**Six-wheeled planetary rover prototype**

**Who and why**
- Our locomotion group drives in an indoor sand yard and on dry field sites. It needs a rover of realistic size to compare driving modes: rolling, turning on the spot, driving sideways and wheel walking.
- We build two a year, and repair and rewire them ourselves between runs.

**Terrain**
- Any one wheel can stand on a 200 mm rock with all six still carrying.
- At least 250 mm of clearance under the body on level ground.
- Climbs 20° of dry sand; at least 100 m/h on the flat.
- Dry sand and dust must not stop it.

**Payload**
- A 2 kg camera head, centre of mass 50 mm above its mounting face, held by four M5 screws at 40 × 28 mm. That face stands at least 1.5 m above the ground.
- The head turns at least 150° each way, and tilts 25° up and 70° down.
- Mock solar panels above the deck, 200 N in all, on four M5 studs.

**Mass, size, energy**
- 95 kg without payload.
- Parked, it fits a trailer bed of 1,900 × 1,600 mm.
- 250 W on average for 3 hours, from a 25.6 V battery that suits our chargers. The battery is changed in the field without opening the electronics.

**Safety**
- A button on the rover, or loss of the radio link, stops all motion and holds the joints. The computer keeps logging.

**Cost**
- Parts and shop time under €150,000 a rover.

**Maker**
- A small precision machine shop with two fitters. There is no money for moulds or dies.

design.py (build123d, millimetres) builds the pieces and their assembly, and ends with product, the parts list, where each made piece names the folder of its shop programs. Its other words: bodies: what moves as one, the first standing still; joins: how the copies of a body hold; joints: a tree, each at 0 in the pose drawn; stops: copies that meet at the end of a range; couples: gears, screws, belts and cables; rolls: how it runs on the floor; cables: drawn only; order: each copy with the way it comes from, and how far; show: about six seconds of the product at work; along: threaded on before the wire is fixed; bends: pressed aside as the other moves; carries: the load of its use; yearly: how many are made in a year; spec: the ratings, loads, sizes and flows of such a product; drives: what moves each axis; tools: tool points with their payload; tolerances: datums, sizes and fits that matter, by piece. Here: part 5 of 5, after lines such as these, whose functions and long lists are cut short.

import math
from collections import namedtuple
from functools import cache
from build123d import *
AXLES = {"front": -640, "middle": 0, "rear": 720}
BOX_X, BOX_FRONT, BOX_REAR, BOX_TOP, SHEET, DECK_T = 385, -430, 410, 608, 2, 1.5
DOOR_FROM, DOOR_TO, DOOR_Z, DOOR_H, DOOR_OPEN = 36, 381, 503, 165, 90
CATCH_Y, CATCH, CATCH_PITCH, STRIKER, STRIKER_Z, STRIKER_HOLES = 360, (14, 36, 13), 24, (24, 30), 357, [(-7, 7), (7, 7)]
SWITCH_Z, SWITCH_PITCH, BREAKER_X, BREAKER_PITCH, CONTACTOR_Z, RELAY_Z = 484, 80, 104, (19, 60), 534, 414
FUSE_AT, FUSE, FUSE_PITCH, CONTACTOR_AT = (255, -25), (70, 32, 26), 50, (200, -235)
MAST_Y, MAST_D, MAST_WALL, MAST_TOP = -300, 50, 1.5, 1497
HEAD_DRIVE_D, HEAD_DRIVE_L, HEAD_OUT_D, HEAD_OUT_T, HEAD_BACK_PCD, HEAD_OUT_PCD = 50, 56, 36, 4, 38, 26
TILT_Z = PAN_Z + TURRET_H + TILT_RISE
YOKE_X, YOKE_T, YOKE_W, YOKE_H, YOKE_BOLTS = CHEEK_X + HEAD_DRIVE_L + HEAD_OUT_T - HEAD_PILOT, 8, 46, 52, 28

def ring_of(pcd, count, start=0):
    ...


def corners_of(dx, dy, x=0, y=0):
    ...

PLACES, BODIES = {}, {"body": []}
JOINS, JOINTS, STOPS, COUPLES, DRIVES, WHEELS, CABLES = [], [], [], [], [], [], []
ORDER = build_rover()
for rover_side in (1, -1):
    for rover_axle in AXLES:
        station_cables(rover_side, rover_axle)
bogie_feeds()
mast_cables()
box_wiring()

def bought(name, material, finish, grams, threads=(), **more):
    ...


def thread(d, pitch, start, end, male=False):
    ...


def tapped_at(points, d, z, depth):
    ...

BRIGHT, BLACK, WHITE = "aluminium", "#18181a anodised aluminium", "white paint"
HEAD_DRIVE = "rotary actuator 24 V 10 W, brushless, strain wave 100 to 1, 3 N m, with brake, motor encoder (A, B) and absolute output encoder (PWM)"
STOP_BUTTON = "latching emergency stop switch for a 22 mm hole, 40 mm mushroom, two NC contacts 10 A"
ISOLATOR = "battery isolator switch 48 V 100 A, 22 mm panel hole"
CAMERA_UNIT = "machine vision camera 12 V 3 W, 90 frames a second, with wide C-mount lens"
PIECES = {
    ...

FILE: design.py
    "Door striker": bought("striker plate 24 x 30 x 2 with two M3 threads", "mild steel", "zinc steel", 11, tapped_at(STRIKER_HOLES, 3, 0, -SHEET)),
    "Battery monitor": bought("battery monitor with display, 24 V, panel mount", "ABS", "black plastic", 90),
    "Panel socket": bought("panel socket for network or USB, 22 mm hole", "PA6", "black plastic", 14, [thread(22, 1.5, (0, 0, 0), (0, 0, -14), male=True)]),
    "Wide socket": bought("keyed power socket 48 V 20 A, panel mount", "PA6", "black plastic", 40),
    "Tall socket": bought("keyed power socket 48 V 20 A, panel mount, bezel 116 x 50", "PA6", "black plastic", 50),
    "Stop button body": bought(STOP_BUTTON, "PA6", "yellow plastic", 14, [thread(22, 1.5, (0, 0, -0.5), (0, 0, -13), male=True)]),
    "Stop button head": bought(STOP_BUTTON, "PA6", "red plastic", 14),
    "Stop button contacts": bought(STOP_BUTTON, "PA6", "grey plastic", 28),
    "Isolator": bought(ISOLATOR, "PA6", "black plastic", 120, [thread(22, 1.5, (0, 0, -SHEET), (0, 0, 10), male=True)]),
    "Isolator knob": bought(ISOLATOR, "PA6", "red plastic", 12),
    "Fan": bought("axial fan 50 x 50 x 10, 12 V 1.2 W, 18 m3/h", "PBT", "black plastic", 18),
    "Battery": bought("LiFePO4 battery 25.6 V 40 Ah with protection circuit (BMS, 60 A), thermistor, handle and touch-proof socket", "ABS", "black plastic", 9000),
    "Battery plug": bought("keyed touch-proof power plug 50 A, angled", "PA6", "red plastic", 30),
    "Battery pad": bought("self-adhesive EPDM foam strip, 3 mm", "foam", "black rubber", 2),
    "Main fuse": bought("covered holder with bolt-down fuse 40 A 58 V", "PA6", "red plastic", 55, tapped_at(ring_of(FUSE_PITCH, 2), 3, 0, 7)),
    "Computer": bought("navigation computer 12 V 45 W with CAN", "aluminium", "dark grey paint", 1900),
    "Converter": bought("DC converter 24 V to 12 V, 100 W", "aluminium", BLACK, 280),
    "Inertial unit": bought("inertial measuring unit 5 V 1 W", "aluminium", "orange paint", 55),
    "Network switch": bought("network switch 12 V 4 W, 8 ports, with power over its ports", "steel", "blue paint", 230, tapped_at(ring_of(SWITCH_PITCH, 2), 3, 0, 7)),
    "Contactor": bought("DC contactor 50 A, coil 24 V, with mirror contact", "PA6", "grey plastic", 320, tapped_at(corners_of(*BREAKER_PITCH), 3, 0, 7)),
    "Stop relay": bought("watchdog relay 24 V with network input and contactor feedback input, contact 2 A", "PA6", "black plastic", 70, tapped_at(corners_of(*BREAKER_PITCH), 3, 0, 7)),
    "Head drive case": bought(HEAD_DRIVE, "aluminium", BLACK, 340, tapped_at(ring_of(HEAD_BACK_PCD, 4, 45), 3, 0, 8)),
    "Head drive output": bought(HEAD_DRIVE, "steel", "blackened steel", 80, tapped_at(ring_of(HEAD_OUT_PCD, 4, 45), 3, HEAD_DRIVE_L + HEAD_OUT_T, -8)),
    "Idle bush": bought("sintered bronze bush 6 x 10 x 8", "sintered bronze", "bronze", 3),
    "Camera": bought(CAMERA_UNIT, "aluminium", WHITE, 65, tapped_at([(0, -8), (0, 8)], 3, 0, 6)),
    "Lens": bought(CAMERA_UNIT, "aluminium", BLACK, 85),
    "Radio": bought("outdoor WLAN radio with antenna, 12 V 6 W", "ASA", "white plastic", 320),
}


def all_six(joint, value, signs=(1, 1, 1, 1, 1, 1)):
    return {f"{axle} {side} {joint}": s * value for s, (axle, side) in zip(signs, [(a, b) for a in AXLES for b in ("left", "right")])}


product = {
    "name": "Six-wheeled planetary rover prototype",
    "yearly": 2,
    "pieces": PIECES,
    "bodies": BODIES,
    "joins": JOINS,
    "joints": JOINTS,
    "stops": STOPS,
    "bends": [["Door seal-1", "Battery door-1"], ["Sill gasket-1", "Battery door-1"]],
    # Each pair is screwed together, and its dowel holes are drilled and reamed through both to the pins' press size. The upper piece then comes off,
    # is opened to the slip size, and stays with its mate; each rear cover keeps its side of the beam.
    "tolerances": {"together": [["Rear cover", "Rear beam"], ["Head plate", "Driven yoke arm"]]},
    "couples": COUPLES,
    "drives": DRIVES,
    "rolls": {"along": [0, -1, 0], "wheels": WHEELS},
    "tools": [{"on": "Head plate-1", "at": [0, MAST_Y, TILT_Z + YOKE_H + YOKE_T], "payload_kg": 2}],
    "carries": [{"on": [f"Post cap-{k}" for k in range(1, 5)], "newtons": 200}],  # mock solar panels
    # Rails:
    #   battery 25.6 V 40 Ah -> plug -> covered main fuse 40 A -> isolator -> power board
    #   charger or bench supply: wide socket -> its own diode -> fuse 10 A -> the battery's side of the isolator; a live socket opens the stop loop, so that the rover can't drive off
    #   motor rail 25.6 V, 35 A with every drive at its peak: through two contactors in series, each on its own contact of the stop button and both on the stop relay
    #     22 ohms charge it from behind the first contactor, through a relay on the button's second contact, so that either contact alone leaves it dead
    #     after 0.4 s the second contactor closes and that relay drops; the stop relay drops when the radio's heartbeat stops, and closes only if both contactors are open
    #   logic rail 25.6 V, 2 A: stays up after a stop; each servo board makes its own 5 V and 3.3 V from it
    #   12 V, 8 A from the converter: computer 45 W, switch 4 W (and through it two cameras and the radio), three fans
    # Seven feeds (motor rail, logic rail, return, CAN) leave the power board, one for each servo board; the two of a side beam share a jacket.
    #   a station takes 5.6 A at its peak, through its own 7.5 A fuse and its own 8 A contacts; the head's fuse is 3 A
    # A servo board has three DRV8313 bridges (2.5 A peak; a motor takes 1.5 A, a knee's 2.3) and three brake switches on the motor rail, so that a stop applies every brake.
    #   wheel, steering and knee motor, each with brake and encoder: one shielded cable from the station's board; steering and knee reader: one thin lead each
    #   pan and tilt actuator: one cable each down the mast to the head's board, which also reads the three pivot sensors
    #   inertial unit, network and USB sockets: the computer; battery monitor, stop button, stop relay, contactor coils and fans: plugs of the power board, each of another kind
    # Each servo board has a spare bus plug, for service, and the head's a spare motor plug. The boards' lamps are for service, with the cover off.
    # The boards' plugs, lugs and the ties inside the box are not drawn; there a cable ends in its socket or on its terminal
    "cables": CABLES,
    # Service: the battery slides out through the door, after its plug and its keeper's two thumb screws; the box's boards, fuses and filter mats under the hatch; a beam's board under its own cover; a drive by the screws of its hub and its back
    "order": ORDER,
    "show": [
        {"move": {"door": -DOOR_OPEN}, "seconds": 0.5},
        {"move": {"roll": 350, "pan": 60, "tilt": 35}, "seconds": 1.5},
        {"move": {**all_six("steering", 48, (-1, 1, 0, 0, 1, -1)), "pan": -110}, "seconds": 1},
        {"move": {**all_six("steering", 90), "tilt": 0}, "seconds": 1},
        {"move": {**all_six("steering", 0), "pan": 0}, "seconds": 1},
        {"move": {**all_six("knee", 20, (-1, -1, 1, 1, 1, 1)), "roll": 450}, "seconds": 1},
        {"move": {**all_six("knee", 0), "roll": 600}, "seconds": 1},
    ],
    "spec": {"grams": 95000, "volts": 25.6, "watts": 250, "run_hours": 3},
}
